Subject: Robot car kits for schools, next year's tender

We buy teaching equipment for the schools of our region. Pupils from eleven up now write programs on a screen, and teachers want something that moves. Please design a small programmable robot car, supplied as a kit that pupils build with hand tools. We expect to order 3,000 a year.

Schools already own the BBC micro:bit card (52 mm wide, 42 mm high, 1.6 mm thick, 40 contacts at 1.27 mm pitch). It must plug in and out without tools; allow for a 40 N push. Power is 6 V from four AA cells, at no more than 2.5 W averaged over a lesson in which the car drives half the time.

The finished car, card fitted, goes into a compartment 170 by 140 mm and 120 mm deep. It should weigh under 300 g without cells and card. It must turn round within a 250 mm wide maze lane, keep up 0.3 m/s on a 1 in 10 ramp, follow a black line 20 mm wide on a pale mat, and measure the distance to a wall between 10 and 80 cm ahead. It is used on smooth indoor floors and desks. Along its sides we need free M3 holes at 8 mm pitch for our construction sets.

Cars will fall off desks, 0.7 m high. The tender therefore asks for every piece as a spare for five years, and for drives that a teacher can open to show the gears. EN 62115 for electric toys applies.

Bids are compared on price first, so this is a cheap product. The maker will be an ordinary educational equipment firm: machining, presswork, moulding, sheet cutting, woodwork and assembly in house, with toolmakers, foundries, spring makers, platers and electronics assemblers outside.

## Design

**1. What the car has to push**

At the limit the car weighs 300 g, plus about 92 g of cells and a 9 g card: 0.40 kg, or 3.9 N. The ramp takes a tenth of that, 0.39 N. I allow another tenth for rolling and for a caster that slides. On wheels of 33 mm radius, two drives share 0.79 N × 33 mm = 26 N mm, so each needs 0.013 N m.

The other load is the hand: 40 N on the card.

**2. Turning inside 250 mm**

- *Steered front wheels:* with a 105 mm wheelbase and 35° of lock, the turn has a radius of 105 / tan 35° = 150 mm at the rear axle. The outer tyre alone then sweeps over 400 mm.
- *Four driven wheels:* these turn on the spot, but a drive with its wheel weighs an estimated 56 g. Two more take the car to about 350 g.
- *Two driven wheels and a ball caster:* chosen. The car turns about the middle of its axle. Its farthest corner, at the nose, sweeps a 227 mm circle.

The track is 100 mm and the tyres are 26 mm wide, so the car is 126 mm wide. The ball sits 105.5 mm ahead of the axle.

**3. Weight over the driven wheels**

The cells are the heaviest load. Between the decks, ahead of the motors, their middle would lie about 85 mm ahead of the axle, and the caster would take four fifths of their weight. I put them on top, 8.6 mm ahead of the axle, where the wheels carry 92 % of it.

The main deck therefore carries cells behind and electronics in front. A short lower deck hangs 25 mm below the nose and brings the caster and line sensor near the floor. Without it both would need tall brackets.

**4. Clear sheet for the chassis**

Decks and brackets are 3 mm polycarbonate. Acrylic may crack when the car falls off a desk, and the broken edges can cut a pupil. Polycarbonate costs more, bends about a third further under the card's push and has to be routed. A moulded chassis needs a large tool; cut plates need none, and a damaged one is replaced alone. Pupils also see the wiring through them.

The card's push stresses the main deck most 69 mm ahead of the axle, where cable openings and side holes leave 52 mm of width. The caster pushes up with 18.2 N at 36.5 mm, and the front board posts pull up with 10.2 N at 19.3 mm. That makes 860 N mm on a section modulus of 78 mm³, or 11 MPa; even doubled at the holes' edges, that is far below polycarbonate's yield of about 60 MPa.

Four free M3 holes at 8 mm pitch run along each side.

**5. A drive that opens**

A sealed gearmotor is simple to buy, but it cannot be opened for a lesson or supplied piece by piece. I buy only the motor, a size 130, and design the gearbox.

- *Direction:* a motor across the car needs about 27 mm plus a 19 mm gear case, 46 mm a side. The 140 mm limit less two tyres leaves 44 mm. The motor therefore lies lengthwise and a crown wheel turns the drive.
- *Why not bevels:* a spur pinion on a crown wheel may sit a millimetre off along its axis and still mesh over the full tooth length.
- *Ratio:* 32/10 × 35/14 × 32/16 × 36/12 = 48. The motor's 9,600 rpm becomes 200 rpm at the wheel.
- *Torque:* 0.02 N m lasting and 0.08 N m at stall, against 0.013 needed. With all 3.9 N on the two wheels and a friction of 1, each wheel slips at 0.065 N m, before a motor on fresh cells stalls.
- *Teeth:* at stall the last mesh carries 80 N mm / 9 mm = 8.9 N. Over 2.35 mm of face, module 0.5 and a form factor of 0.3, that is 25 MPa. Acetal yields at about 65 MPa and runs quietly on steel pins.
- *Shaft:* the wheel's 2 N acts 17.7 mm outside the hub's mouth. The 35 N mm gives about 3.5 MPa across the 3.7 mm flats. While a card is pushed in, each wheel carries 13 N, and the stress is about 23 MPa. The step to the journal is drawn sharp, which may double that to 46 MPa, still below acetal's yield; a fillet there would add margin for falls.

The case is two ABS halves held by two tapping screws. It is clamped between T-shaped brackets that hang in the deck. Their screw holes are 0.6 mm taller than wide, so the case is set hard against the deck and the deck's load does not hang on the screws.

**6. Wheels**

A yellow ABS rim pushes 8 mm onto the shaft's flats, and crush ribs hold it. The TPE tyre snaps behind the rim's flanges. It clears the deck's front shoulder by about 2 mm.

**7. Seeing the line and the wall**

Two infrared reflex pairs sit 14.4 mm apart. Centred on a 20 mm line both see black, and one leaves it after 2.8 mm of drift.

For the wall I choose ultrasound, because an infrared echo depends on the wall's colour. The two cans stand 83 mm above the floor. The nose leads them by 7 mm, so it meets the wall first.

**8. Six volts, reversed cells and stalled wheels**

The bridge gives 1.2 A a channel against a motor's 1 A stall. On the ramp a motor draws 0.16 + 0.84 × 0.013/0.08 = 0.30 A, so each has a resettable fuse that holds 0.35 A and trips at 0.7 A. A 1.5 A fuse guards the supply, and a transistor blocks reversed cells. A step-up converter keeps the logic alive when a starting motor pulls the cells down.

The card stands in an upright socket. Board locks soldered through the board take the hand's force off the contacts.

**9. Leads**

Motor leads rise through a 20 mm port in the deck and round the board's right edge to screw terminals. Cell leads leave through the holder's floor. Sensor leads have keyed plugs at the sensor end.

**Making, at 3,000 cars a year**

- *Router:* decks, motor brackets and ranger bracket in 3 mm polycarbonate, with a 1.5 mm cutter. The round corners that it leaves would jam the motor brackets in their slots, so both are relieved there.
- *Laser:* motor strap in 0.8 mm polycarbonate. Strap and ranger bracket are then bent hot, so their holes keep clear of the bends.
- *Moulding, 11 tools:* rim, tyre, two case halves, five gear pieces, caster cage, cell tray. Most walls have 0.6° of draft.
- *Stamping:* the brass cell link, 9,000 a year from one compound die.
- *Circuit boards:* driver, ranger and line sensor, populated outside.
- *Bought:* motors, pins, caster ball, nylon posts, screws, push rivets, contacts, springs, sockets and terminals.

**Assembly**

1. Build each gearbox in its outer half, close it and hook the strap over the motor.
2. Screw the short posts to the main deck. Hang the brackets and bolt the gearmotors between them, upper nut first.
3. Fit line sensor, caster and long posts to the lower deck, then join the decks.
4. Screw down the driver board and the cell holder.
5. Rivet on the ranger bracket, then the ranger.
6. Connect the leads.
7. Press the wheels on last, because they cover the motor screws.

To open a drive, pull its wheel, take out two motor screws, free its leads at the terminal, lower it out, unhook the strap and undo the two case screws.

**Check against the brief**

- *Compartment:* met. 146 × 126 mm, 95 mm high, 101 mm with the card, against 170 × 140 × 120 mm.
- *Mass under 300 g:* met, 247 g.
- *250 mm lane:* met, 227 mm.
- *0.3 m/s on the ramp:* met by calculation; 0.58 m/s with 6 V at the motors and 0.35 m/s with 4 V. The fuse's margin in a warm room is to be tested; near 40 °C such fuses hold only about 0.3 A, the ramp's draw; if they trip there, the next size, which holds 0.4 A and still trips at a 1 A stall, must be fitted.
- *2.5 W average:* met by calculation. On the level the motors take 0.46 A and the logic 0.12 A, so 3.5 W driving and 2.1 W driving half the time.
- *Card, 40 N:* met by calculation in the deck and the wheel shafts; the socket is to be tested. The card stands 34 mm proud, so fingers can pull it out.
- *Side holes:* met on the left, with four; open on the right, where the motor leads run close by and must be pushed aside for a screw head until they are led nearer the board.
- *Built with hand tools:* met if we supply the gearmotors with their leads soldered on, and the boards and cell holder ready made.
- *Line:* to be tested. The pairs sit 7.6 mm above the floor, higher than their best distance; if the contrast is too weak, spacers must lower their board.
- *Wall, 10 to 80 cm:* to be tested. I estimate 4 cm to 0.9 m with the weakest cans, reading 2 to 3 cm long, which its controller must be programmed to subtract.
- *Fall from 0.7 m:* to be tested. The decks and all the brackets are polycarbonate for this reason. The wheel shafts must be calculated for it first.
- *Opening the drives:* met.
- *Spares:* met in the design, since every piece comes apart or is sold as a small unit; five years' supply of the bought parts is still to be agreed.
- *EN 62115:* to be tested. With 4 V at the motor a stall draws 0.67 A, which may not trip its fuse; the motor's heat must be worked out, and a timed cut-off added if it is too great.
- *Price:* not costed. Eleven moulds are the main risk.

Two more trade-offs: the caster's prongs clear the floor by only 1.85 mm, so carpet is out. Full load on both logic rails during a motor start needs fresh cells.

design.py (build123d, millimetres) builds the pieces and their assembly, and ends with product, the parts list, where each made piece names the folder of its shop programs. Its other words: bodies: what moves as one, the first standing still; joins: how the copies of a body hold; joints: a tree, each at 0 in the pose drawn; flexible: thin and springy; stops: copies that meet at the end of a range; couples: gears, screws, belts and cables; rolls: how it runs on the floor; cables: drawn only; order: each copy with the way it comes from, and how far; show: about six seconds of the product at work; set: formed after fitting; along: threaded on before the wire is fixed; yearly: how many are made in a year; spec: the ratings, loads, sizes and flows of such a product; drives: what moves each axis. Part 1 of 2:

FILE: design.py
"""Two-wheel polycarbonate smart car kit. x runs to the robot's left, y rearward from the axle, z up from the floor."""

import math

from build123d import *


# General
SHEET = 3  # polycarbonate, routed
PCB = 1.6
M3_HOLE = 3.2
RIVET_HOLE = 4.1
DRAFT = 0.6  # degrees, on moulded walls
SLOPE = math.tan(math.radians(DRAFT))
UP = (Align.CENTER, Align.CENTER, Align.MIN)
DOWN = (Align.CENTER, Align.CENTER, Align.MAX)

# Wheels
TYRE_R, TYRE_W, TYRE_WALL = 33, 26, 2.2
TYRE_DROP, TYRE_SHOULDER = 1.7, 3  # fall of the crown at the side wall, and the radius there
TREAD_BLOCKS, TREAD_DEPTH, GROOVE_W, GROOVE_Z, CHEVRON = 24, 0.7, 1.1, 6.5, 35  # block tread of the moulded tyre
TRACK = 100
RIM_R, RIM_W, BARREL_R, BARREL_IN, FLANGE_T = 26, 26, 24, 22.5, 1.8
SPOKES, SPOKE_VALLEY, SPOKE_TIP, SPOKE_FACE, SPOKE_BACK, RIM_WALL = 5, 11, 5.2, 12.4, 7.5, 1.5
SPOKE_BLEND, SPOKE_EDGE = 2.5, 0.5
DISH_R, DISH_FLOOR, CAP_R, CAP_TOP = 8.6, 7, 4.1, 8.6
HUB_R, HUB_END, HUB_GRIP, CRUSH_RIB, BEAD_STRETCH = 4.5, -17.7, 0.02, 0.1, 0.7
WHEEL_TURN = -15

# Gearbox, about its output shaft, with z = 0 on the parting and the motor toward -x. Outside: TT gear motor
CASE_H, CASE_T, CASE_FRONT, CASE_REAR, CASE_WALL, CASE_CORNER = 22.5, 18.8, -24.5, 12.5, 1.2, 3.3
BOLT_X, BOLT_PITCH, BOLT_HOLE = -20, 17.5, 3.1
COLLAR_R, COLLAR_FLAT, COLLAR_END = 11.1, 8.7, -36.5
HOOK_X, HOOK_L, HOOK_W, HOOK_PLAY = -29.5, 3.5, 4, 0.6
SHAFT_D, SHAFT_FLAT, SHAFT_END = 5.4, 3.7, 20.4  # TT wheel shaft, at its root
JOURNAL_D, JOURNAL_END = 7, 11.2
PIN_D, PIN_L, PIN_TOP, PIN_X, SEAT_Z = 2, 18, 10.4, -12.25, -5.55  # the gear pin, pressed into the outer half
AXLE_L, AXLE_FOOT = 20, -8  # the pin that carries the shaft across the case
PIN_PRESS, AXLE_PRESS, PIN_SLIP, LEAD_IN = 0.03, 0.04, 0.06, 0.3
MOTOR_PLAY, MOTOR_CRUSH, MOTOR_RIB_Y = 0.1, 0.1, 3.5  # crush ribs in the collar hold the motor's flats without play
PEG_X, PEG_Y, PEG_D, PEG_PLAY = -6.8, 9.7, 1.15, 0.13  # pegs that set the halves to each other
CASE_SCREW_Z = -7.2
RUNNING, PIN_PLAY, PIN_END_PLAY = 0.2, 0.15, 0.3  # play of the moulded journal, round the steel pins, and at their ends
STRAP_T, STRAP_W, STRAP_R, STRAP_END, STRAP_RING, STRAP_HOLE = 0.8, 9, 1, -26.5, 14.4, 10

# Gear train, 32/10 x 35/14 x 32/16 x 36/12 = 48. Teeth, profile shift, and the two faces along z
MODULE, PRESSURE, BACKLASH = 0.5, math.radians(20), 0.08
MOTOR_FORM, PINION_FORM, WHEEL_FORM = (1, 1.25), (1, 1.45), (1.2, 1.25)  # addendum and dedendum; long teeth stay in mesh through all the play
PINION = (10, 0, 4.4, 9.4)
CROWN_TEETH, CROWN_IN, CROWN_OUT, CROWN_BACK, CROWN_ROOT, CROWN_TIP = 32, 7.7, 8.8, -4.4, -3.15, -2.1
CROWN_PINION = (14, 0.35, CROWN_ROOT, 2)
SECOND_WHEEL = (35, -0.35, -1, 1.6)
SECOND_PINION = (16, 0.3, 1.6, 5.3)
THIRD_WHEEL = (32, 0.2, 3.35, 5.05)
THIRD_PINION = (12, 0.4, 5.05, 8.05)
OUTPUT_WHEEL = (36, 0.1, 5.45, 7.8)
GEAR_HUB_R, END_PLAY, CROWN_PLAY = 2.1, 0.15, 0.05

# Motor, size 130, with its front face on z = 0
MOTOR_R, MOTOR_FLAT, MOTOR_L, MOTOR_CAP, MOTOR_SHAFT, MOTOR_OUT = 10, 7.5, 25, 4.5, 2, 9.5
MOTOR_NOSE, MOTOR_TAIL, MOTOR_FACE = 6, 9.6, -28
TAB_Y, TAB_Z, TAB_OUT = 5.8, -22.7, 9.6  # solder tabs
STACK_R, STACK_Z, STACK_L = 6.3, -14.5, 9.5

# Chassis
MOTOR_X = 20
LONG_POST, SHORT_POST, POST_AF = 25, 8, 5.5
DECK_Z = TYRE_R + CASE_H / 2
DECK_TOP = DECK_Z + SHEET
LOWER_Z = DECK_Z - LONG_POST - SHEET
SHELF_Z = DECK_TOP + SHORT_POST
DECK_W, WAIST_W, NOSE_Y, NOSE_R, SHOULDER_Y, DECK_REAR, LOWER_REAR = 91, 64.6, -113, 60, -32.3, 24.5, -71
SLOT_R, SLOT_FROM, SLOT_TO = 50.5, 27, 48.5  # curved slots, about the nose's centre
ROW_X, ROW_Y, ROW_PITCH, ROW_HOLES = 37.5, -77, 8, 5
FRONT_POST = (16, -104.5)
RIVET_X, RIVET_Y = 8, -105.5
WINDOW_AT, WINDOW = (25.2, -72.8), (6.4, 12)
PORT_Y, PORT_D = -71, 20  # for cables, under the driver board
LOWER_WINDOW_Y, LOWER_WINDOW = -91.8, (23.4, 9.6)
STEM_W, STEM_DROP, BAR_W, BAR_H, SLOT_PLAY = 10, 24, 13, 2.5, 0.3  # motor bracket
BOLT_SLOT = 3.8  # takes up the sheet's thickness, so that the gearbox is set hard against the deck
NUT_RELIEF = (6.1, 4.6)  # from the middle of each inner slot inward, room for the upper nut
CUTTER_R, CUTTER_IN = 0.75, 0.45  # the router's cutter, and how far inside a corner it stands to clear it
ANGLE_W, ANGLE_FRONT, ANGLE_BACK, ANGLE_H, ANGLE_CORNER = 23, -110, -93.7, 16.5, 4  # ranger bracket
ANGLE_BEND = 3  # one thickness

# Caster
BALL_D, BALL_PLAY, BALL_LIP = 11, 0.12, 0.35
CAGE_W, CAGE_L, CAGE_T, PRONG_R, PRONG_END, PRONG_GAP, PRONG_FROM, BRIDGE_W = 23, 15, 3, 8.1, -14.4, 6.2, 32, 4

# Cell holder for four AA cells (IEC LR6, 14.5 x 50.5)
TRAY_W, TRAY_L, TRAY_H, TRAY_Y, TRAY_FLOOR, TRAY_SIDE, TRAY_CORNER = 58, 63.4, 15.7, -8.6, 2.1, 1.8, 5
CELL_D, CELL_PITCH, BAY_R, LIP_ANGLE = 14.5, 15.5, 7.3, 30
LIP_SLOT, LIP_ROOT, LIP_LEAN = 1.2, 6, 4  # slots that part the lips from the side walls: width, floor and lean
CELL_Z = TRAY_FLOOR + CELL_D / 2
BAYS = [(k - 1.5) * CELL_PITCH for k in range(4)]
DIVIDER_T, NOTCH_TOP, NOTCH_FLOOR, NOTCH_Z = 1.1, 38, 25, 9.5
FINGER_TOP, FINGER_FLOOR, FINGER_Z, FINGER_R = 22, 19, 10, 1.5  # notches in the lips, to lift the outer cells out
FOOT_X, FOOT_D, FOOT_BORE, FOOT_GAP = 20, 5.6, 3, 0.1  # four feet take the push on a cell down to the deck
LINK_T, LINK_W, EYELET_D, EYELET_HOLE, EYELET_GRIP, RECESS_D = 0.3, 4.6, 2, 2.1, 1.5, 6.5
LINKS = [(-1, -CELL_PITCH), (1, 0), (-1, CELL_PITCH)]  # side and middle of the strips that put the cells in series
TAG_NECK, TAG_L, TAG_BARREL, LEAD_D, LEAD_HOLE = 5.4, 9, 1.9, 1.2, 2.5  # crimp tags of the two leads, which leave through the floor
SPRING_WIRE, SPRING_L, SPRING_FOOT, SPRING_TIP, SPRING_TURNS = 0.6, 10.5, 4.9, 2.45, 4  # a cone steep enough to nest, so that the longest cell fits
EYELET_HEAD = 3.6  # passes the spring's last coil, as does the anvil that sets it

# Driver board, about its middle
DRIVER_W, DRIVER_L, DRIVER_Y, DRIVER_CORNER = 60, 47, -68, 2
DRIVER_HOLES = [(x, y) for y in (-20.3, 11.7) for x in (-16, 16)]
SOCKET_Y, SOCKET_SIZE = 19.9, (57, 6, 10.5)
CARD_SLOT, CARD_PINS, CARD_PITCH = (52.2, 1.8, 8), 40, 1.27  # micro:bit edge connector
CARD_LOCK_X, CARD_LOCK_PITCH = 27.2, 3.4
LOCK_T, LOCK_LEG, LOCK_Z, LOCK_BAR, LOCK_HOLE, TAIL_L = 0.5, 0.8, 2.4, 1.2, 1.2, 2.8  # soldered board locks take a hand's force on each socket
PITCH, PIN_SIDE, HEADER_HOLE, HEADER_PIN, HEADER_Y = 2.54, 0.64, 1, 6, 3  # 2.54 mm headers
HEADERS = {8: -10, 6: 20.7}  # pins in a row: middle
POLE, TERMINAL_HOLE, TERMINAL_FRONT, TERMINAL_BACK, TERMINAL_H, WIRE_Z = 5, 1.3, 4, 3.6, 10, 3.6
TERMINALS = {4: (-26.3, 3.2), 2: (26.3, -9)}  # poles: middle
SWITCHES = [(24.8, -19.5), (24.6, 11.4)]  # power, and 3.3 V or 5 V on the blue header
SWITCH_SIZE, SWITCH_FRAME, SWITCH_TRAVEL, SWITCH_PITCH, SWITCH_HOLE = (8.5, 3.7, 3.5), 0.5, 2, 2.5, 0.9
SWITCH_KNOB = (2, 1.5, 4)  # tall enough for a fingertip between terminal and ranger
BUZZER_AT, BUZZER_W, BUZZER_H = (-24.4, -12.6), 8.5, 4

# Ranger board, about the point between its cans
RANGER_Z, RANGER_R, CAN_X, TAB_DROP, LOBE_R = 83, 12, 13.5, 23.6, 4.2
CAN_D, CAN_L, CAN_MOUTH, CAN_PINS, CAN_HOLE, MESH_PITCH = 16, 12, 13, 10, 1.1, 1.1
RANGER_SOCKET_Y, RANGER_LOCK_X, LOCK_FOOT = -12.5, 3.5, (3, 1.6)  # soldered on the surface, which leaves the face clean

# Line sensor board, about the point between its screws
LINE_W, LINE_L, LINE_Y, LINE_SCREW_X = 23, 39, -77, 8
REFLEX_AT, REFLEX_SIZE, REFLEX_PINS, REFLEX_HOLE = (7.2, -13.9), (5.8, 10.2, 7), (2.54, 5.5), 1  # TCRT5000, emitter toward the front
REFLEX_CLIP_PITCH, REFLEX_CLIP_HOLE, REFLEX_PEG = 3.8, 2.5, (2.45, 4.65)  # its two clips, and the peg that lets it in one way only
LINE_SOCKET_AT = (12.5, 12.5)
LINE_LOCK_X = -2.7
JACK_SIZE, JACK_DEPTH, PLUG_SIZE, HEADER_PLUG_H = (12, 10.4, 6), 9, (12, 7.8, 2.8), 14
CRIMP_SIDE, PIN_GRIP = 1.4, 0.02


def both(x, y):
    return [(x, y), (-x, y)]


def polar(r, angle):
    return (r * math.cos(angle), r * math.sin(angle))


def row(count, pitch):
    return [(k - (count - 1) / 2) * pitch for k in range(count)]


def turned(*points):
    """The section of a round piece, from its corners (r, z)."""
    with BuildSketch(Plane.XZ) as section:
        Polygon(*points, align=None)
    return section.sketch


LONG_POSTS = both(*FRONT_POST) + both(ROW_X, ROW_Y)
DRIVER_POSTS = [(x, DRIVER_Y + y) for x, y in DRIVER_HOLES]
TRAY_POSTS = [(0, TRAY_Y + BAYS[0]), (0, TRAY_Y + BAYS[-1])]
LEAD_HOLES = [(TRAY_W / 2 - TRAY_SIDE - TAG_BARREL / 2 - 0.1, y) for y in (BAYS[0], BAYS[-1])]
BRACKET_X = [MOTOR_X - (CASE_T + SHEET) / 2, MOTOR_X + (CASE_T + SHEET) / 2]
CASE_SCREWS = [(CASE_REAR - CASE_CORNER, s * (CASE_H / 2 - CASE_CORNER)) for s in (1, -1)]
BOLTS = [(BOLT_X, y) for y in row(2, BOLT_PITCH)]
PEGS = [(PEG_X, PEG_Y), (PEG_X, -PEG_Y)]


# Sheet pieces


def nose(rear, corner):
    """The round-nosed plate that both decks share, with its curved slots and its holes for posts and rivets."""
    centre = NOSE_Y + NOSE_R
    cheek = centre - math.sqrt(NOSE_R**2 - (DECK_W / 2) ** 2)
    with BuildSketch() as plate:
        with BuildLine():
            ThreePointArc((-DECK_W / 2, cheek), (0, NOSE_Y), (DECK_W / 2, cheek))
            Polyline((DECK_W / 2, cheek), (DECK_W / 2, rear), (-DECK_W / 2, rear), (-DECK_W / 2, cheek))
        make_face()
        fillet(plate.vertices().group_by(Axis.Y)[-1], corner)
        for start in (270 + SLOT_FROM, 270 - SLOT_TO):
            with BuildLine(mode=Mode.PRIVATE) as path:
                CenterArc((0, centre), SLOT_R, start, SLOT_TO - SLOT_FROM)
            SlotArc(path.wire(), M3_HOLE, mode=Mode.SUBTRACT)
        with Locations(*LONG_POSTS):
            Circle(M3_HOLE / 2, mode=Mode.SUBTRACT)
        with Locations(*both(RIVET_X, RIVET_Y)):
            Circle(RIVET_HOLE / 2, mode=Mode.SUBTRACT)
    return plate.sketch


def make_main_deck():
    front, corner = nose(SHOULDER_Y, 5), (SHEET + SLOT_PLAY) / 2 - CUTTER_IN
    with BuildPart() as deck:
        with BuildSketch() as plan:
            add(front)
            with Locations((0, SHOULDER_Y)):
                Rectangle(WAIST_W, DECK_REAR - SHOULDER_Y, align=(Align.CENTER, Align.MIN))
            fillet(plan.vertices().group_by(Axis.Y)[-1], 3)
            fillet([plan.vertices().sort_by_distance((x, SHOULDER_Y, 0))[0] for x in (WAIST_W / 2, -WAIST_W / 2)], 2)
            with Locations(*[p for x in BRACKET_X for p in both(x, BOLT_X)]):  # slots and edge notches for the motor brackets
                Rectangle(SHEET + SLOT_PLAY, STEM_W + SLOT_PLAY, mode=Mode.SUBTRACT)
            with Locations(*[p for x in (BRACKET_X[0] - corner, BRACKET_X[0] + corner, BRACKET_X[1] - corner) for p in both(x, BOLT_X)]):  # reliefs for the brackets' square corners
                with GridLocations(0, STEM_W + SLOT_PLAY - 2 * CUTTER_IN, 1, 2):
                    Circle(CUTTER_R, mode=Mode.SUBTRACT)
            with Locations(*both(BRACKET_X[0] - NUT_RELIEF[0] / 2, BOLT_X)):
                RectangleRounded(*NUT_RELIEF, 1, mode=Mode.SUBTRACT)
            with Locations(*both(*WINDOW_AT)):
                RectangleRounded(*WINDOW, 1, mode=Mode.SUBTRACT)
            with Locations((0, PORT_Y)):
                Circle(PORT_D / 2, mode=Mode.SUBTRACT)
            with Locations(*DRIVER_POSTS, *TRAY_POSTS, *[p for k in range(1, ROW_HOLES) for p in both(ROW_X, ROW_Y + k * ROW_PITCH)]):
                Circle(M3_HOLE / 2, mode=Mode.SUBTRACT)
        extrude(amount=SHEET)
    return deck.part


def make_lower_deck():
    front = nose(LOWER_REAR, 2)
    with BuildPart() as deck:
        with BuildSketch():
            add(front)
            with Locations((0, LOWER_WINDOW_Y)):  # clears the line sensor's joints
                RectangleRounded(*LOWER_WINDOW, 1, mode=Mode.SUBTRACT)
            with Locations(*both(LINE_SCREW_X, LINE_Y)):
                Circle(M3_HOLE / 2, mode=Mode.SUBTRACT)
        extrude(amount=SHEET)
    return deck.part


def make_motor_bracket():
    """A T that hangs in the deck by its crossbar; y = 0 lies at the axle's height."""
    with BuildPart() as bracket:
        with BuildSketch() as plan:
            with Locations((0, CASE_H / 2 + SHEET)):
                Rectangle(BAR_W, BAR_H, align=(Align.CENTER, Align.MIN))
                Rectangle(STEM_W, STEM_DROP + SHEET, align=(Align.CENTER, Align.MAX))
            levels = plan.vertices().group_by(Axis.Y)
            fillet(levels[0] + levels[-1], 1)
            with GridLocations(0, BOLT_PITCH, 1, 2):
                SlotOverall(BOLT_SLOT, M3_HOLE, rotation=90, mode=Mode.SUBTRACT)
            with Locations(*both(STEM_W / 2, CASE_H / 2 + SHEET - CUTTER_IN)):  # reliefs, so that the crossbar lies flat on the deck
                Circle(CUTTER_R, mode=Mode.SUBTRACT)
        extrude(amount=SHEET)
    return bracket.part


def make_ranger_bracket():
    """An angle bent hot; the origin lies under its back face."""
    foot = ANGLE_FRONT - ANGLE_BACK
    with BuildPart() as angle:
        with BuildSketch(Plane.YZ) as side:
            Polygon((foot, 0), (0, 0), (0, ANGLE_H), (-SHEET, ANGLE_H), (-SHEET, SHEET), (foot, SHEET), align=None)
            fillet(side.vertices().sort_by_distance((0, 0, 0))[0], ANGLE_BEND + SHEET)
            fillet(side.vertices().sort_by_distance((-SHEET, SHEET, 0))[0], ANGLE_BEND)
        extrude(amount=ANGLE_W / 2, both=True)
        fillet(angle.edges().filter_by(Axis.Z).group_by(Axis.Y)[0] + angle.edges().filter_by(Axis.Y).group_by(Axis.Z)[-1], ANGLE_CORNER)
        with Locations(*both(RIVET_X, RIVET_Y - ANGLE_BACK)):
            Hole(RIVET_HOLE / 2)
        with Locations(Plane.XZ):
            with Locations(*both(RIVET_X, RANGER_Z - TAB_DROP - DECK_TOP)):
                Hole(RIVET_HOLE / 2)
    return angle.part


# Wheel, with its outer face toward +z


def star():
    points, reach = [], BARREL_IN + 0.5
    for k in range(SPOKES):
        way = math.pi / 2 + 2 * math.pi * k / SPOKES
        side = math.asin(SPOKE_TIP / 2 / reach)
        points += [polar(SPOKE_VALLEY, way - math.pi / SPOKES), polar(reach, way - side), polar(reach, way + side)]
    with BuildSketch() as plan:
        Polygon(*points, align=None)
    return plan.sketch


def flatted(d, flats):
    with BuildSketch() as plan:
        Circle(d / 2)
        Rectangle(flats, 2 * d, mode=Mode.INTERSECT)
    return plan.sketch


def make_rim():
    half, seat, spokes = RIM_W / 2, RIM_W / 2 - FLANGE_T, star()
    lip = [(BARREL_IN + 0.25, half - 0.8), (RIM_R - 1.7, half - 0.8), (RIM_R - 1.5, half), (RIM_R - 0.4, half), (RIM_R, half - 0.4), (RIM_R, seat + 0.2), (BARREL_R, seat)]
    shoulder = MOTOR_X + SHAFT_END - TRACK / 2
    under = HUB_GRIP + 2 * SLOPE * (TRACK / 2 + HUB_END - MOTOR_X - JOURNAL_END)
    socket = flatted(SHAFT_D - under, SHAFT_FLAT - under)
    with BuildPart() as rib:
        revolve(turned((0, HUB_END + 0.8), (0.25, HUB_END + 0.8), (0.3 + CRUSH_RIB + 3 * SLOPE, HUB_END + 3), (0.3 + CRUSH_RIB + (shoulder - HUB_END) * SLOPE, shoulder), (0, shoulder)), Axis.Z)
    with BuildPart() as rim:
        with BuildSketch(Plane.XY.offset(SPOKE_BACK)) as plan:
            add(spokes)
            fillet(plan.vertices().sort_by_distance((0, 0, 0))[:SPOKES], SPOKE_BLEND)
        extrude(amount=SPOKE_FACE - SPOKE_BACK)
        draft(rim.faces().sort_by(Axis.Z)[1:-1], Plane.XY.offset(SPOKE_BACK), 2)
        chamfer(rim.faces().sort_by(Axis.Z)[-1].edges(), SPOKE_EDGE)
        revolve(turned((BARREL_IN - 2, SPOKE_FACE), (RIM_R, SPOKE_FACE - 4), (RIM_R, half), (BARREL_IN - 2, half)), Axis.Z, mode=Mode.SUBTRACT)
        with BuildSketch(Plane.XY.offset(SPOKE_BACK)):  # the spokes are channels, open behind
            add(spokes)
            offset(amount=-RIM_WALL, kind=Kind.INTERSECTION)
        extrude(amount=SPOKE_FACE - SPOKE_BACK - RIM_WALL - 0.3, taper=2, mode=Mode.SUBTRACT)
        revolve(turned((BARREL_IN, SPOKE_BACK), *lip, *[(r, -z) for r, z in lip[::-1]]), Axis.Z)
        with BuildSketch(Plane.XY.offset(SPOKE_BACK)):  # two ribs on the barrel behind each spoke
            with PolarLocations(BARREL_IN - 0.3, SPOKES, 90):
                with GridLocations(0, SPOKE_TIP - 1, 1, 2):
                    Rectangle(2.2, 1.2)
        extrude(amount=-10, taper=DRAFT)
        revolve(turned((0, HUB_END), (HUB_R - 0.5, HUB_END), (HUB_R, HUB_END + 0.5), (HUB_R + 0.25, DISH_FLOOR - 1.7), (DISH_R - 0.9, SPOKE_BACK - 0.5), (DISH_R + 1.4, SPOKE_FACE - 2.2), (DISH_R + 1.4, SPOKE_FACE - 0.5), (0, SPOKE_FACE - 0.5)), Axis.Z)
        with BuildSketch(Plane.XZ):  # the dish round the hub's cap
            with BuildLine():
                RadiusArc((CAP_R + 0.1, DISH_FLOOR), (DISH_R, SPOKE_FACE), -7.5)
                Polyline((DISH_R, SPOKE_FACE), (0, SPOKE_FACE), (0, CAP_TOP), (CAP_R - 0.5, CAP_TOP), (CAP_R, CAP_TOP - 0.5), (CAP_R + 0.1, DISH_FLOOR))
            make_face()
        revolve(axis=Axis.Z, mode=Mode.SUBTRACT)
        with BuildSketch(Plane.XY.offset(HUB_END)):  # socket for the TT shaft's two flats
            add(socket)
        extrude(amount=shoulder - HUB_END, taper=DRAFT, mode=Mode.SUBTRACT)
        chamfer(rim.faces().sort_by(Axis.Z)[0].inner_wires()[0].edges(), 0.4)
        with Locations(*[(0, y, 0) for y in row(2, SHAFT_D - under + 0.6)]):  # two crush ribs hold the wheel on
            add(rib.part)
        with Locations((0, 0, shoulder)):  # cored out
            Cone(1.68, 1.5, CAP_TOP - 2 - shoulder, align=UP, mode=Mode.SUBTRACT)
    return rim.part


def tyre_room():
    """The hollow of the tyre, with a bead behind each flange of the rim."""
    half, seat, inner = TYRE_W / 2, RIM_W / 2 - FLANGE_T, TYRE_R - TYRE_WALL
    bead = BARREL_R - BEAD_STRETCH
    wall = [(inner - 1.1, half - 3.2), (inner - 2, half - 2.3), (inner - 2.8, half - 2.3), (bead, seat - 1.9), (bead, seat), (RIM_R + 0.1, seat + 0.2), (RIM_R + 0.1, half - 0.4), (RIM_R + 0.5, half), (0, half)]
    with BuildSketch(Plane.XZ) as section:
        with BuildLine():
            ThreePointArc((wall[0][0], -wall[0][1]), (inner, 0), wall[0])
            Polyline(*wall, *[(r, -z) for r, z in wall[::-1]])
        make_face()
    return section.sketch


def make_tyre():
    half, room = TYRE_W / 2, tyre_room()
    crown = [(TYRE_R, GROOVE_W / 2), (TYRE_R - TYRE_DROP / 4, GROOVE_Z), (TYRE_R - TYRE_DROP, half), (0, half)]
    lean, step = GROOVE_Z * math.tan(math.radians(CHEVRON)), GROOVE_W / math.cos(math.radians(CHEVRON))
    floor = TYRE_R - TYRE_DROP / 4 - TREAD_DEPTH
    with BuildPart() as grooves:  # one pitch of the tread: a chevron, and a notch in each shoulder
        with BuildSketch(Plane.YZ.offset(floor)):
            Polygon((lean / 2, -GROOVE_Z), (lean / 2 + step, -GROOVE_Z), (step - lean / 2, 0), (lean / 2 + step, GROOVE_Z), (lean / 2, GROOVE_Z), (-lean / 2, 0), align=None)
        extrude(amount=3)
        with BuildSketch(Plane.XZ.offset(0.6)):
            Polygon((floor, GROOVE_Z), (TYRE_R + 1, GROOVE_Z), (TYRE_R + 1, half + 0.5), (floor - 2.8, half + 0.5), (floor - 0.8, half - 2.2), align=None)
            mirror(about=Plane.XZ)
        extrude(amount=0.7 * GROOVE_W, both=True)
    with BuildPart() as tyre:
        with BuildSketch(Plane.XZ) as section:
            Polygon(*crown, *[(r, -z) for r, z in crown[::-1]], align=None)
            fillet(section.vertices().group_by(Axis.X)[1], TYRE_SHOULDER)
            with Locations(*[(floor - 0.1, z) for z in row(3, GROOVE_Z)]):  # three grooves run all round
                Rectangle(3, GROOVE_W, align=(Align.MIN, Align.CENTER), mode=Mode.SUBTRACT)
        revolve(axis=Axis.Z)
        revolve(room, Axis.Z, mode=Mode.SUBTRACT)
        with PolarLocations(0, TREAD_BLOCKS, 180 / TREAD_BLOCKS):
            add(grooves.part.solids(), mode=Mode.SUBTRACT)
    return tyre.part


# Gearbox. Both halves are drawn with the parting on z = 0 and the wall toward +z


def barrel(radius, flat, x0, x1, draft=DRAFT):
    """Half of a flat-sided barrel along x, with drafted ends."""
    with BuildPart() as half:
        with BuildSketch(Plane.YZ.offset(x0)):
            Circle(radius)
        extrude(amount=x1 - x0)
        with BuildSketch():
            with Locations(((x0 + x1) / 2, 0)):
                Rectangle(x1 - x0, 3 * radius)
        extrude(amount=flat, taper=draft, mode=Mode.INTERSECT)
    return half.part


def core_pin(d, depth):
    """The drafted room that a pin of the mould leaves, d across at its tip."""
    with BuildPart() as pin:
        Cone(d / 2 + depth * SLOPE, d / 2, depth, align=UP)
    return pin.part


def case_half():
    """What the halves share: gear room, motor collar with its bulkhead and crush ribs, strap hook, bosses and bolt holes."""
    top, roof = CASE_T / 2, CASE_T / 2 - CASE_WALL
    collar = barrel(COLLAR_R, COLLAR_FLAT, COLLAR_END, CASE_FRONT + 1)
    flat = MOTOR_FLAT + MOTOR_PLAY
    rooms = [barrel(MOTOR_R + MOTOR_PLAY, flat, COLLAR_END - 1, MOTOR_FACE + 0.05), barrel(MOTOR_R - 0.2, flat, MOTOR_FACE + 1.3, CASE_FRONT + 2)]
    with BuildPart() as half:
        with BuildSketch() as plan:
            with Locations(((CASE_FRONT + CASE_REAR) / 2, 0)):
                Rectangle(CASE_REAR - CASE_FRONT, CASE_H)
            fillet(plan.vertices().group_by(Axis.X)[-1], CASE_CORNER)
        extrude(amount=top, taper=DRAFT)
        add(collar)
        with BuildSketch() as room:
            with Locations(((CASE_FRONT + CASE_REAR) / 2, 0)):
                Rectangle(CASE_REAR - CASE_FRONT - 2 * CASE_WALL, CASE_H - 2 * CASE_WALL)
            fillet(room.vertices().group_by(Axis.X)[-1], CASE_CORNER - CASE_WALL - 0.4)
        extrude(amount=roof, taper=DRAFT, mode=Mode.SUBTRACT)
        add(rooms, mode=Mode.SUBTRACT)
        with Locations((MOTOR_FACE + 0.6, 0, 0)):  # seat for the motor's nose
            Cylinder(MOTOR_NOSE / 2 + 0.05, 2, rotation=(0, 90, 0), mode=Mode.SUBTRACT)
        with BuildSketch(Plane.YZ.offset(COLLAR_END + 0.5)):
            with Locations(*both(MOTOR_RIB_Y, flat)):
                Polygon((-0.4, 0), (0, -MOTOR_PLAY - MOTOR_CRUSH), (0.4, 0), align=None)
        extrude(amount=MOTOR_FACE - COLLAR_END - 1.5)
        with BuildSketch(Plane.XZ):
            Polygon((HOOK_X - HOOK_L, COLLAR_FLAT), (HOOK_X, COLLAR_FLAT), (HOOK_X, COLLAR_FLAT + STRAP_T), (HOOK_X - HOOK_L / 2, COLLAR_FLAT + STRAP_T), align=None)
        extrude(amount=HOOK_W / 2, both=True)
        with BuildPart():
            for places, radius in ((BOLTS, 2.6), (CASE_SCREWS, 2.2), (PEGS, 1.62)):
                with Locations(*places):
                    Cone(radius - 0.05, radius + 0.04, roof, align=UP)
            Box(-2 * CASE_FRONT, CASE_H - CASE_WALL, CASE_T, mode=Mode.INTERSECT)
        with Locations(*BOLTS):
            add(core_pin(BOLT_HOLE, top), mode=Mode.SUBTRACT)
    return half.part


def make_inner_case():
    shell, top, roof = case_half(), CASE_T / 2, CASE_T / 2 - CASE_WALL
    with BuildPart() as half:
        add(shell)
        for x, play, foot in ((PIN_X, PIN_SLIP, PIN_TOP - PIN_L), (0, PIN_PLAY, AXLE_FOOT)):  # the gear pin's socket, and the axle pin's bearing
            with Locations((x, 0, -SEAT_Z)):
                Cone(GEAR_HUB_R, GEAR_HUB_R + 0.1, roof + SEAT_Z, align=UP)
                Cylinder((PIN_D + play) / 2, SEAT_Z - foot + PIN_END_PLAY, align=UP, mode=Mode.SUBTRACT)
                Cone(PIN_D / 2 + LEAD_IN, PIN_D / 2 - 0.1, 0.4, align=UP, mode=Mode.SUBTRACT)
        with Locations(*CASE_SCREWS):
            with Locations((0, 0, -CASE_SCREW_Z - 1.3)):
                Cone(2.95, 3, roof + CASE_SCREW_Z + 1.3, align=UP)
            add(core_pin(2.4, -CASE_SCREW_Z), mode=Mode.SUBTRACT)
            with Locations((0, 0, -CASE_SCREW_Z)):
                Cylinder(2.2, top, align=UP, mode=Mode.SUBTRACT)
        with Locations(*PEGS):
            Cylinder((PEG_D + PEG_PLAY) / 2, 2.4, align=UP, mode=Mode.SUBTRACT)
    return half.part


def make_outer_case():
    shell, top, roof = case_half(), CASE_T / 2, CASE_T / 2 - CASE_WALL
    bore = (JOURNAL_D + RUNNING) / 2
    with BuildPart() as half:
        add(shell)
        with Locations((0, 0, top)):  # the output shaft's bearing
            Cone(bore + 1.3, bore + 1.2, JOURNAL_END - top, align=UP)
        revolve(turned((0, roof), (bore + 0.3, roof), (bore, roof + 0.3), (bore, JOURNAL_END), (0, JOURNAL_END)), Axis.Z, mode=Mode.SUBTRACT)
        with Locations((PIN_X, 0, roof)):  # the peg outside holds the gear pin's seat
            Cone(2.1, 2, JOURNAL_END - roof, align=UP)
            Cylinder((PIN_D - PIN_PRESS) / 2, PIN_TOP - roof, align=UP, mode=Mode.SUBTRACT)
            Cone(PIN_D / 2 + LEAD_IN, PIN_D / 2 - 0.1, 0.4, align=UP, mode=Mode.SUBTRACT)
        with Locations(*CASE_SCREWS):
            add(core_pin(1.65, roof - 0.6), mode=Mode.SUBTRACT)
        with Locations(*PEGS):
            Cylinder(PEG_D / 2, 1.6, align=DOWN)
            with Locations((0, 0, -1.6)):
                Cone(PEG_D / 2 - 0.2, PEG_D / 2, 0.4, align=DOWN)
    return half.part


def half_tooth(teeth, shift, r):
    """Half the angle that an involute tooth takes up at the radius r."""
    pitch = MODULE * teeth / 2
    flank = math.acos(min(pitch * math.cos(PRESSURE) / r, 1))
    thick = MODULE * (math.pi / 2 + 2 * shift * math.tan(PRESSURE)) - BACKLASH / 2
    return thick / (2 * pitch) + math.tan(PRESSURE) - PRESSURE - math.tan(flank) + flank


def toothed(gear, form, phase=0.0):
    """A spur gear between its two faces; phase, in pitches, turns the first tooth away from +x."""
    (teeth, shift, z0, z1), (addendum, dedendum) = gear, form
    pitch = MODULE * teeth / 2
    root, tip = pitch - MODULE * (dedendum - shift), pitch + MODULE * (addendum + shift)
    foot = max(root, pitch * math.cos(PRESSURE))
    flanks = [[polar(r, s * half_tooth(teeth, shift, r)) for r in (foot, (foot + tip) / 2, tip)] for s in (-1, 1)]
    with BuildSketch() as tooth:
        with BuildLine():
            ThreePointArc(*flanks[0])
            Line(flanks[0][-1], flanks[1][-1])
            ThreePointArc(*flanks[1][::-1])
            Polyline(flanks[1][0], *[polar(root - 0.2, s * half_tooth(teeth, shift, foot)) for s in (1, -1)], flanks[0][0])
        make_face()
    with BuildPart() as wheel:
        with BuildSketch(Plane.XY.offset(z0)):
            Circle(root)
            with PolarLocations(0, teeth, 360 * phase / teeth):
                add(tooth.sketch)
        extrude(amount=z1 - z0)
    return wheel.part


def pin_bore(z0, z1):
    """A gear's running bore, with a lead-in at each end."""
    r = (PIN_D + PIN_PLAY) / 2
    return turned((0, z0), (r + LEAD_IN, z0), (r, z0 + LEAD_IN), (r, z1 - LEAD_IN), (r + LEAD_IN, z1), (0, z1))


def make_pinion():
    teeth, r = toothed(PINION, MOTOR_FORM), MOTOR_SHAFT / 2 - 0.025
    with BuildPart() as pinion:
        add(teeth)
        revolve(turned((0, PINION[2]), (r + 0.15, PINION[2]), (r, PINION[2] + 0.3), (r, PINION[3]), (0, PINION[3])), Axis.Z, mode=Mode.SUBTRACT)
    return pinion.part


def crown_tooth(r):
    """A crown tooth's section at the radius r: the rack that the pinion rolls on there."""
    rolling = r * PINION[0] / CROWN_TEETH
    lean = math.tan(math.acos(MODULE * PINION[0] / 2 * math.cos(PRESSURE) / rolling))
    thick = 2 * math.pi * r / CROWN_TEETH - 2 * rolling * half_tooth(PINION[0], 0, rolling) - BACKLASH
    root, tip = (thick / 2 + (-z - rolling) * lean for z in (CROWN_ROOT, CROWN_TIP))
    with BuildSketch(Plane.YZ.offset(r)) as section:
        Polygon((-root, CROWN_ROOT), (root, CROWN_ROOT), (tip, CROWN_TIP), (-tip, CROWN_TIP), align=None)
    return section.sketch


def make_crown_wheel():
    pinion, sections = toothed(CROWN_PINION, PINION_FORM), [crown_tooth(r) for r in (CROWN_IN, CROWN_OUT - 0.05)]
    z0, z1 = SEAT_Z + CROWN_PLAY, THIRD_WHEEL[2] - END_PLAY
    with BuildPart() as tooth:
        loft(sections, ruled=True)
    with BuildPart() as crown:
        with Locations((0, 0, CROWN_BACK)):
            Cylinder(CROWN_OUT, CROWN_ROOT - CROWN_BACK, align=UP)
        with PolarLocations(0, CROWN_TEETH, 180 / CROWN_TEETH):
            add(tooth.part)
        add(pinion)
        with Locations((0, 0, z0)):
            Cylinder(GEAR_HUB_R, z1 - z0, align=UP)
        revolve(pin_bore(z0, z1), Axis.Z, mode=Mode.SUBTRACT)
    return crown.part


def make_second_gear():
    wheels, z0 = [toothed(SECOND_WHEEL, WHEEL_FORM), toothed(SECOND_PINION, PINION_FORM, 0.5)], SEAT_Z + END_PLAY
    with BuildPart() as gear:
        add(wheels)
        with Locations((0, 0, z0)):
            Cone(GEAR_HUB_R, GEAR_HUB_R + 0.1, SECOND_WHEEL[2] - z0, align=UP)
        revolve(pin_bore(z0, SECOND_PINION[3]), Axis.Z, mode=Mode.SUBTRACT)
    return gear.part


def make_third_gear():
    wheels = [toothed(THIRD_WHEEL, WHEEL_FORM), toothed(THIRD_PINION, PINION_FORM)]
    with BuildPart() as gear:
        add(wheels)
        revolve(pin_bore(THIRD_WHEEL[2], THIRD_PINION[3]), Axis.Z, mode=Mode.SUBTRACT)
    return gear.part


def make_output_shaft():
    wheel, end = toothed(OUTPUT_WHEEL, WHEEL_FORM), flatted(SHAFT_D, SHAFT_FLAT)
    thrust, r = CASE_T / 2 - CASE_WALL - END_PLAY, JOURNAL_D / 2
    face, seat, floor = OUTPUT_WHEEL[2], (PIN_D - AXLE_PRESS) / 2, AXLE_FOOT + AXLE_L
    with BuildPart() as shaft:
        add(wheel)
        revolve(turned((0, OUTPUT_WHEEL[3]), (r + 1.3, OUTPUT_WHEEL[3]), (r + 1.3, thrust), (r, thrust), (r, JOURNAL_END - 0.2), (r - 0.4, JOURNAL_END + 0.2), (0, JOURNAL_END + 0.2)), Axis.Z)
        with BuildSketch(Plane.XY.offset(JOURNAL_END)):
            add(end)
        extrude(amount=SHAFT_END - JOURNAL_END, taper=DRAFT)
        chamfer(shaft.faces().sort_by(Axis.Z)[-1].edges(), 0.3)
        revolve(turned((0, face), (seat + LEAD_IN, face), (seat, face + LEAD_IN), (seat, floor), (0, floor)), Axis.Z, mode=Mode.SUBTRACT)
        revolve(turned(*[(r, face + z) for r, z in ((GEAR_HUB_R - 0.1, 0), (4.2, 0), (3.9, 0.7), (GEAR_HUB_R + 0.1, 0.7))]), Axis.Z, mode=Mode.SUBTRACT)  # clears the second gear's gate
        with Locations((0, 0, SHAFT_END)):
            Cone(0.75, 0.85, 6.5, align=DOWN, mode=Mode.SUBTRACT)
    return shaft.part


def make_motor_strap():
    """A clear band round the motor's end, whose windows catch the hooks of both halves."""
    back = MOTOR_FACE - MOTOR_L
    with BuildPart() as strap:
        with BuildSketch(Plane.XZ):
            with Locations((back - STRAP_T, 0)):
                RectangleRounded(60, 2 * (COLLAR_FLAT + STRAP_T), STRAP_R + STRAP_T, align=(Align.MIN, Align.CENTER))
            with Locations((back, 0)):
                RectangleRounded(70, 2 * COLLAR_FLAT, STRAP_R, align=(Align.MIN, Align.CENTER), mode=Mode.SUBTRACT)
            with Locations((STRAP_END, 0)):
                Rectangle(60, 30, align=(Align.MIN, Align.CENTER), mode=Mode.SUBTRACT)
        extrude(amount=STRAP_W / 2, both=True)
        with BuildSketch(Plane.YZ.offset(back)):
            Circle(STRAP_RING / 2)
        extrude(amount=-STRAP_T)
        with Locations((back, 0, 0)):
            Cylinder(STRAP_HOLE / 2, 4, rotation=(0, 90, 0), mode=Mode.SUBTRACT)
        with Locations((HOOK_X - HOOK_L / 2, 0, 0)):
            Box(HOOK_L + HOOK_PLAY, HOOK_W + HOOK_PLAY, 30, mode=Mode.SUBTRACT)
    return strap.part


# Motor 130, bought as one unit; its flats face x, its tabs +x


def make_motor_can():
    outside, inside = flatted(2 * MOTOR_R, 2 * MOTOR_FLAT), flatted(2 * MOTOR_R - 1.2, 2 * MOTOR_FLAT - 1.2)
    with BuildPart() as can:
        extrude(outside, amount=MOTOR_CAP - MOTOR_L)
        fillet(can.faces().sort_by(Axis.Z)[-1].edges(), 0.6)
        with BuildSketch(Plane.XY.offset(-0.6)):
            add(inside)
        extrude(amount=-MOTOR_L, mode=Mode.SUBTRACT)
        Cylinder(MOTOR_NOSE / 2, 1.6, align=UP)  # holds the front bush
        Cylinder(MOTOR_SHAFT / 2 + 0.03, 4, mode=Mode.SUBTRACT)
    return can.part


def make_motor_magnets():
    with BuildPart() as magnets:
        with BuildSketch(Plane.XY.offset(STACK_Z - 1.5)):
            Circle(MOTOR_R - 0.6)
            Circle(STACK_R + 0.4, mode=Mode.SUBTRACT)
            Rectangle(11.6, 30, mode=Mode.INTERSECT)
        extrude(amount=STACK_L + 3)
    return magnets.part


def make_motor_cap():
    outside = flatted(2 * MOTOR_R, 2 * MOTOR_FLAT)
    with BuildPart() as cap:
        with BuildSketch(Plane.XY.offset(-MOTOR_L)):
            add(outside)
        extrude(amount=MOTOR_CAP)
        chamfer(cap.faces().sort_by(Axis.Z)[0].edges(), 0.4)
        with Locations((0, 0, -MOTOR_L)):
            Cylinder(MOTOR_TAIL / 2, 2, align=DOWN)  # holds the rear bush
            Cylinder(MOTOR_SHAFT / 2 + 0.03, 6, mode=Mode.SUBTRACT)
            with GridLocations(0, 2 * MOTOR_R, 1, 2):  # notches for the can's tabs
                Box(3, 3, 5, mode=Mode.SUBTRACT)
        with Locations((0, 0, 1.2 - MOTOR_L)):
            Box(12, 13, MOTOR_CAP, align=UP, mode=Mode.SUBTRACT)
        with Locations((MOTOR_FLAT, TAB_Y, TAB_Z), (MOTOR_FLAT, -TAB_Y, TAB_Z)):
            Box(4, 0.3, 2, mode=Mode.SUBTRACT)
    return cap.part


def make_motor_brushes():
    """Two leaves on the commutator, each ending in its solder tab."""
    with BuildPart() as brushes:
        with BuildSketch(Plane.XY.offset(TAB_Z - 1)):
            for s in (1, -1):
                leaf = [(TAB_OUT, TAB_Y + 0.15), (4.6, TAB_Y + 0.15), (4.6, 2.1), (-2.5, 2.1), (-2.5, 1.8), (4.9, 1.8), (4.9, TAB_Y - 0.15), (TAB_OUT, TAB_Y - 0.15)]
                Polygon(*[(x, s * y) for x, y in leaf[::s]], align=None)
        extrude(amount=2)
    return brushes.part


def make_motor_rotor():
    with BuildPart() as rotor:
        with Locations((0, 0, MOTOR_OUT)):
            Cylinder(MOTOR_SHAFT / 2, MOTOR_OUT + MOTOR_L + 2, align=DOWN)
        chamfer(rotor.edges().filter_by(GeomType.CIRCLE), 0.2)
        with BuildSketch(Plane.XY.offset(STACK_Z)):  # three poles
            Circle(STACK_R)
            Circle(STACK_R - 0.9, mode=Mode.SUBTRACT)
            with PolarLocations(STACK_R, 3, 60):
                Rectangle(4, 1.6, mode=Mode.SUBTRACT)
            with PolarLocations(STACK_R / 2 - 0.2, 3):
                Rectangle(STACK_R - 0.4, 2)
            Circle(2)
        extrude(amount=STACK_L)
        with Locations((0, 0, 1.35 - MOTOR_L)):  # commutator
            Cylinder(1.76, 5, align=UP)
        with Locations((0, 0, -0.75)):  # thrust collar
            Cylinder(1.6, 1.5, align=DOWN)
    return rotor.part


def make_motor_coils():
    with BuildPart() as coil:
        with BuildSketch(Plane.YZ.offset(2.1)):
            with Locations((0, STACK_Z + STACK_L / 2)):
                RectangleRounded(5.8, STACK_L + 4, 2)
                Rectangle(2, STACK_L, mode=Mode.SUBTRACT)
        extrude(amount=2.4)
    with BuildPart() as coils:
        with PolarLocations(0, 3):
            add(coil.part)
    return coils.part


# Caster, with the face that bears on the deck on z = 0

BALL_Z = BALL_D / 2 - LOWER_Z
SOCKET_R, LIP_R = BALL_D / 2 + BALL_PLAY, BALL_D / 2 - BALL_LIP
LIP_Z = BALL_Z - math.sqrt(SOCKET_R**2 - LIP_R**2)


def cage_windows():
    """The room above the prongs' lips, open through the base on both sides of the bridge."""
    with BuildPart() as room:
        with BuildSketch(Plane.XZ):
            with BuildLine():
                Polyline((LIP_R, LIP_Z), (0, LIP_Z), (0, 0), (SOCKET_R + 0.5, 0), (SOCKET_R, BALL_Z))
                RadiusArc((SOCKET_R, BALL_Z), (LIP_R, LIP_Z), SOCKET_R)
            make_face()
        revolve(axis=Axis.Z)
        with BuildSketch(Plane.YZ):
            Polygon((BRIDGE_W / 2, 0), (-BRIDGE_W / 2, 0), (-BRIDGE_W / 2 - 0.6, LIP_Z), (BRIDGE_W / 2 + 0.6, LIP_Z), align=None)
        extrude(amount=BALL_D, both=True, mode=Mode.SUBTRACT)
    return room.part


def make_caster_cage():
    windows, edge = cage_windows(), math.radians(PRONG_FROM)
    with BuildPart() as prong:
        with BuildSketch(Plane.XY.offset(-CAGE_T)):
            Polygon((PRONG_GAP / 2, PRONG_GAP / 2 * math.tan(edge)), polar(2 * PRONG_R, edge), (PRONG_GAP / 2, 2 * PRONG_R), align=None)
        extrude(amount=PRONG_END + CAGE_T, taper=DRAFT)
        revolve(turned((LIP_R, -CAGE_T), (LIP_R, LIP_Z - 0.2), (LIP_R + 0.8, PRONG_END), (PRONG_R - 0.8, PRONG_END), (PRONG_R - 0.15, PRONG_END + 0.8), (PRONG_R, -CAGE_T)), Axis.Z, mode=Mode.INTERSECT)
        mirror(about=Plane.XZ)
        mirror(about=Plane.YZ)
    with BuildPart() as cage:
        with BuildSketch():
            RectangleRounded(CAGE_W, CAGE_L, 1.5)
            with GridLocations(0, CAGE_L + 2, 1, 2):
                Circle(1.5, mode=Mode.SUBTRACT)
        extrude(amount=-CAGE_T)
        add(prong.part)
        with Locations((0, 0, -CAGE_T)):  # the ball bears on this seat
            Cone(BRIDGE_W / 2, BRIDGE_W / 2 + 0.1, 3, align=DOWN)
        with Locations((0, 0, BALL_Z)):
            Sphere(SOCKET_R - 0.02, rotation=(90, 0, 0), mode=Mode.SUBTRACT)
        add(windows.solids(), mode=Mode.SUBTRACT)
        Cylinder(1.05, 7, align=DOWN, mode=Mode.SUBTRACT)
        with Locations(*both(RIVET_X, 0)):
            Cylinder(RIVET_HOLE / 2, CAGE_T, align=DOWN, mode=Mode.SUBTRACT)
    return cage.part


# Cell holder


def lip_point(r):
    y, z = polar(r, math.radians(LIP_ANGLE))
    return (BAYS[-1] + y, CELL_Z + z)


def lip_span():
    """All that lies between the slots at the lips' ends."""
    with BuildPart() as span:
        with BuildSketch():
            Rectangle(TRAY_W - 2 * (TRAY_SIDE + LIP_SLOT), 2 * TRAY_L)
        extrude(amount=TRAY_H, taper=LIP_LEAN)
    return span.part


def tray_windows():
    """The room under each curved lip, open through the floor."""
    tip, span = lip_point(BAY_R), lip_span()
    with BuildPart() as room:
        with BuildSketch(Plane.YZ):
            with BuildLine():
                Polyline(tip, (tip[0] - 0.75, 0), (BAYS[-1] + BAY_R + 0.1, 0), (BAYS[-1] + BAY_R, CELL_Z))
                RadiusArc((BAYS[-1] + BAY_R, CELL_Z), tip, -BAY_R)
            make_face()
        extrude(amount=TRAY_W / 2, both=True)
        add(span, mode=Mode.INTERSECT)
        mirror(about=Plane.XZ)
    return room.part


def make_cell_tray():
    windows, span, wall = tray_windows(), lip_span(), TRAY_L / 2 - BAYS[-1] - 0.1
    inner, tip, lip = TRAY_W / 2 - TRAY_SIDE, lip_point(BAY_R), lip_point(wall)
    with BuildPart() as tray:
        with BuildSketch(Plane.YZ) as side:
            Trapezoid(TRAY_L + 0.1, TRAY_H, 90 - DRAFT, align=(Align.CENTER, Align.MIN))
            fillet(side.vertices().group_by(Axis.Y)[-1], TRAY_CORNER)
        extrude(amount=TRAY_W / 2, both=True)
        with BuildPart(mode=Mode.SUBTRACT):
            with BuildSketch(Plane.YZ):  # the slots let the lips give way to a cell
                Polygon((0, TRAY_FLOOR), (BAYS[-1] + BAY_R - 0.2, TRAY_FLOOR), (BAYS[-1] + BAY_R - 0.1, LIP_ROOT), (TRAY_L, LIP_ROOT), (TRAY_L, TRAY_H), (0, TRAY_H), align=None)
                mirror(about=Plane.YZ)
            extrude(amount=TRAY_W / 2, both=True)
            add(span, mode=Mode.SUBTRACT)
            with BuildSketch(Plane.YZ):  # the bays, and what lies above the lips
                with BuildLine():
                    Polyline((0, TRAY_FLOOR), (tip[0] - 0.6, TRAY_FLOOR), tip, lip)
                    RadiusArc(lip, (BAYS[-1] + wall, CELL_Z), wall)
                    Polyline((BAYS[-1] + wall, CELL_Z), (TRAY_L / 2, CELL_Z - 0.1), (TRAY_L / 2, TRAY_H), (0, TRAY_H), (0, TRAY_FLOOR))
                make_face()
                mirror(about=Plane.YZ)
            extrude(amount=TRAY_W / 2, both=True)
            with BuildSketch(Plane.XY.offset(TRAY_H)):
                Rectangle(2 * (inner + (TRAY_H - CELL_Z) * SLOPE), 2 * TRAY_L)
            extrude(amount=-TRAY_H, taper=DRAFT, mode=Mode.INTERSECT)
        add(windows.solids(), mode=Mode.SUBTRACT)
        with BuildSketch(Plane.XZ) as notch:
            Polygon((-FINGER_FLOOR / 2, FINGER_Z), (FINGER_FLOOR / 2, FINGER_Z), (FINGER_TOP / 2, TRAY_H), (-FINGER_TOP / 2, TRAY_H), align=None)
            fillet(notch.vertices().group_by(Axis.Y)[0], FINGER_R)
        extrude(amount=TRAY_L, both=True, mode=Mode.SUBTRACT)
        with BuildSketch():
            with GridLocations(2 * FOOT_X, 2 * CELL_PITCH, 2, 2):
                Circle(FOOT_D / 2)
        extrude(amount=FOOT_GAP - SHORT_POST, taper=DRAFT)
        with GridLocations(2 * FOOT_X, 2 * CELL_PITCH, 2, 2):
            Cone(FOOT_BORE / 2 + SHORT_POST * SLOPE, FOOT_BORE / 2, SHORT_POST, align=DOWN, mode=Mode.SUBTRACT)
        with Locations(*LEAD_HOLES):
            Cylinder(LEAD_HOLE / 2, TRAY_FLOOR, align=UP, mode=Mode.SUBTRACT)
        for side, y in LINKS:  # dividers, low in the middle, each with a slit for its link
            with BuildPart():
                with BuildSketch(Plane.YZ):
                    with Locations((y, TRAY_FLOOR)):
                        Trapezoid(DIVIDER_T, TRAY_H - TRAY_FLOOR, 90 - DRAFT, align=(Align.CENTER, Align.MIN))
                extrude(amount=inner + 0.5, both=True)
                with BuildSketch(Plane.XZ):
                    Polygon((-NOTCH_FLOOR / 2, NOTCH_Z), (NOTCH_FLOOR / 2, NOTCH_Z), (NOTCH_TOP / 2, TRAY_H), (-NOTCH_TOP / 2, TRAY_H), align=None)
                    slit = [(inner - 1, CELL_Z - LINK_W / 2 - 0.2), (inner + 1, CELL_Z - LINK_W / 2 - 0.2), (inner + 1, TRAY_H), (inner - 1.1, TRAY_H)]
                    Polygon(*[(side * x, z) for x, z in slit[::side]], align=None)
                extrude(amount=TRAY_L, both=True, mode=Mode.SUBTRACT)
        with Locations(*[(0, y, TRAY_FLOOR) for y in (BAYS[0], BAYS[-1])]):  # for ISO 10642 M3
            CounterSinkHole(M3_HOLE / 2, 3.4, counter_sink_angle=90)
        with Locations(*[(0, y, TRAY_FLOOR) for y in BAYS[1:-1]]):
            Hole(M3_HOLE / 2)
        for side in (1, -1):
            for y in BAYS:
                with Locations(Plane((side * TRAY_W / 2, y, CELL_Z), z_dir=(side, 0, 0))):
                    CounterBoreHole(EYELET_HOLE / 2, RECESS_D / 2, TRAY_SIDE - EYELET_GRIP + LINK_T, TRAY_SIDE + 0.5)
    return tray.part


def make_cell_link():
    with BuildPart() as link:
        with BuildSketch():
            SlotCenterToCenter(CELL_PITCH, LINK_W)
            with GridLocations(CELL_PITCH, 0, 2, 1):
                Circle(EYELET_HOLE / 2, mode=Mode.SUBTRACT)
        extrude(amount=LINK_T)
    return link.part


def make_lead_tag():
    """A ring tag, crimped on its lead before it is riveted in; the barrel lies along +y."""
    with BuildPart() as tag:
        with BuildSketch():
            Circle(LINK_W / 2)
            Rectangle(TAG_BARREL, TAG_NECK + 1, align=(Align.CENTER, Align.MIN))
            Circle(EYELET_HOLE / 2, mode=Mode.SUBTRACT)
        extrude(amount=LINK_T)
        with BuildSketch(Plane.XZ.offset(-TAG_L)):
            with Locations((0, TAG_BARREL / 2 + 0.02)):
                Circle(TAG_BARREL / 2)
                Circle(LEAD_D / 2, mode=Mode.SUBTRACT)
        extrude(amount=TAG_L - TAG_NECK)
    return tag.part


def eyelet(head, grip):
    """A hollow rivet as set, from the corners of its head; the tail is rolled over at -grip."""
    r = EYELET_D / 2
    with BuildPart() as rivet:
        revolve(turned(*head, (r, 0), (r, -grip), (r + 0.6, -grip), (r + 0.6, -grip - 0.2), (r + 0.3, -grip - 0.4), (r - 0.1, -grip - 0.4), (r - 0.4, -grip - 0.1)), Axis.Z)
    return rivet.part


def make_cell_contact():
    return eyelet([(0.6, 0.7), (0.9, 1), (1.9, 1), (3, 0.3), (3, 0)], EYELET_GRIP)

def make_spring_eyelet():
    r = EYELET_HEAD / 2
    return eyelet([(0.6, 0.2), (0.8, 0.4), (r - 0.3, 0.4), (r, 0.2), (r, 0)], EYELET_GRIP + SPRING_WIRE)


def make_cell_spring():
    """A cone at its free length, whose coils nest when a cell presses it to between 2.3 and 3.6. Its flat eye lies under the eyelet."""
    eye, steps, z0 = EYELET_D / 2 + SPRING_WIRE / 2 + 0.1, 12, SPRING_WIRE / 2
    points = [(*polar(r, 2 * math.pi * k / steps), z0) for k in range(2 * steps) for r in [eye + (SPRING_FOOT - eye) * max(k - 5, 0) / (2 * steps - 5)]]
    for k in range(round(SPRING_TURNS * steps) + 1):
        t = k / (SPRING_TURNS * steps)
        points.append((*polar(SPRING_FOOT + (SPRING_TIP - SPRING_FOOT) * t, 2 * math.pi * k / steps), z0 + (SPRING_L - SPRING_WIRE) * t * (1.55 - 0.55 * t)))
    with BuildPart() as spring:
        with BuildLine() as path:
            Spline(*points)
        with BuildSketch(Plane(path.line @ 0, z_dir=path.line % 0)):
            Circle(SPRING_WIRE / 2)
        sweep(is_frenet=True)
    return spring.part


# Circuit boards, bare, with the holes of the parts that are pieces of their own

HEADER_PINS = {n: [(x + dx, HEADER_Y - dy) for dy in row(3, PITCH) for dx in row(n, PITCH)] for n, x in HEADERS.items()}
TERMINAL_PINS = {n: [(x, y - dy) for dy in row(n, POLE)] for n, (x, y) in TERMINALS.items()}
SWITCH_PINS = [[(x + dx, y) for dx in row(3, SWITCH_PITCH)] for x, y in SWITCHES]
CAN_LEGS = [[(x, y) for y in row(2, CAN_PINS)] for x in (CAN_X, -CAN_X)]
CARD_LOCKS = [p for dy in row(2, CARD_LOCK_PITCH) for p in both(CARD_LOCK_X, SOCKET_Y + dy)]
REFLEX_LEGS = [[(x + dx, y + dy) for dy in row(2, REFLEX_PINS[1]) for dx in row(2, REFLEX_PINS[0])] for x, y in both(*REFLEX_AT)]  # anode, cathode, collector, emitter
REFLEX_CLIPS = [(x + dx, y) for x, y in both(*REFLEX_AT) for dx in row(2, REFLEX_CLIP_PITCH)]
REFLEX_PEGS = [(x + REFLEX_PEG[0], y + REFLEX_PEG[1]) for x, y in both(*REFLEX_AT)]
LINE_SOCKET_PINS = [[(s * (LINE_SOCKET_AT[0] - (JACK_SIZE[0] + PIN_SIDE) / 2), LINE_SOCKET_AT[1] - s * dy) for dy in row(3, PITCH)] for s in (1, -1)]
RANGER_SOCKET_PINS = [(x, RANGER_SOCKET_Y - JACK_SIZE[0] / 2 - 1) for x in row(3, PITCH)]
RANGER_LOCKS = both((JACK_SIZE[1] + LOCK_FOOT[1]) / 2, RANGER_SOCKET_Y + RANGER_LOCK_X)
LINE_LOCKS = [[(s * (LINE_SOCKET_AT[0] + LINE_LOCK_X), LINE_SOCKET_AT[1] + dy) for dy in row(2, JACK_SIZE[1] - LOCK_T)] for s in (1, -1)]


def bare_board(outline, holes):
    with BuildPart() as board:
        with BuildSketch():
            add(outline)
            for d, places in holes:
                with Locations(*places):
                    Circle(d / 2, mode=Mode.SUBTRACT)
        extrude(amount=PCB)
    return board.part


def make_driver_board():
    with BuildSketch() as outline:
        RectangleRounded(DRIVER_W, DRIVER_L, DRIVER_CORNER)
    return bare_board(outline.sketch, [(M3_HOLE, DRIVER_HOLES), (LOCK_HOLE, CARD_LOCKS), (HEADER_HOLE, sum(HEADER_PINS.values(), [])),
                                       (TERMINAL_HOLE, sum(TERMINAL_PINS.values(), [])), (SWITCH_HOLE, sum(SWITCH_PINS, []))])


def make_ranger_board():
    waist = (TAB_DROP - LOBE_R - RANGER_R) / 2
    with BuildSketch() as outline:
        SlotCenterToCenter(2 * CAN_X, 2 * RANGER_R)
        Rectangle(2 * RIVET_X, TAB_DROP, align=(Align.CENTER, Align.MAX))
        with Locations(*both(RIVET_X, -RANGER_R - waist)):
            Circle(waist, mode=Mode.SUBTRACT)
        with Locations(*[(x, -TAB_DROP) for x in row(3, RIVET_X)]):
            Circle(LOBE_R)
        fillet(outline.vertices().filter_by(lambda v: v.Y < -TAB_DROP and abs(abs(v.X) - RIVET_X / 2) < 0.01), 1)
    return bare_board(outline.sketch, [(RIVET_HOLE, [(x, -TAB_DROP) for x in row(3, RIVET_X)]), (CAN_HOLE, sum(CAN_LEGS, []))])


def make_line_board():
    with BuildSketch() as outline:
        RectangleRounded(LINE_W, LINE_L, 1)
    return bare_board(outline.sketch, [(M3_HOLE, both(LINE_SCREW_X, 0)), (REFLEX_HOLE, sum(REFLEX_LEGS, REFLEX_PEGS)), (REFLEX_CLIP_HOLE, REFLEX_CLIPS),
                                       (LOCK_HOLE, sum(LINE_SOCKET_PINS + LINE_LOCKS, []))])


# Bought parts on the boards, each standing on z = 0


def card_locks():
    """A staple moulded into each end of the card socket, with both legs through the board."""
    with BuildPart() as locks:
        with BuildSketch(*[Plane.YZ.offset(x) for x in row(2, 2 * CARD_LOCK_X)]):
            with Locations((0, LOCK_Z)):
                Rectangle(CARD_LOCK_PITCH + LOCK_LEG, LOCK_BAR, align=(Align.CENTER, Align.MIN))
                with GridLocations(CARD_LOCK_PITCH, 0, 2, 1):
                    Rectangle(LOCK_LEG, LOCK_Z + TAIL_L, align=(Align.CENTER, Align.MAX))
        extrude(amount=LOCK_T / 2, both=True)
    return locks.part.solids()


def make_card_socket():
    locks = card_locks()
    with BuildPart() as socket:
        Box(*SOCKET_SIZE, align=UP)
        fillet(socket.edges().filter_by(Axis.Z), 1.8)
        chamfer(socket.faces().sort_by(Axis.Z)[-1].edges(), 0.3)
        with Locations((0, 0, SOCKET_SIZE[2])):
            Box(*CARD_SLOT, align=DOWN, mode=Mode.SUBTRACT)
        chamfer(socket.faces().sort_by(Axis.Z)[-1].inner_wires()[0].edges(), 0.5)
        add(locks, mode=Mode.SUBTRACT)
    return socket.part


def make_card_contacts():
    """Forty solder feet along the front, as many spring blades in the slot, and the two board locks."""
    front, wall, floor, locks = -SOCKET_SIZE[1] / 2, -CARD_SLOT[1] / 2, SOCKET_SIZE[2] - CARD_SLOT[2], card_locks()
    with BuildPart() as contacts:
        add(locks)
        with GridLocations(CARD_PITCH, 0, CARD_PINS, 1):
            with Locations((0, front - 0.45, 0)):
                Box(0.5, 0.9, 0.3, align=UP)
            with Locations((0, wall + 0.15, floor)):
                Box(0.5, 0.3, 6, align=UP)
    return contacts.part
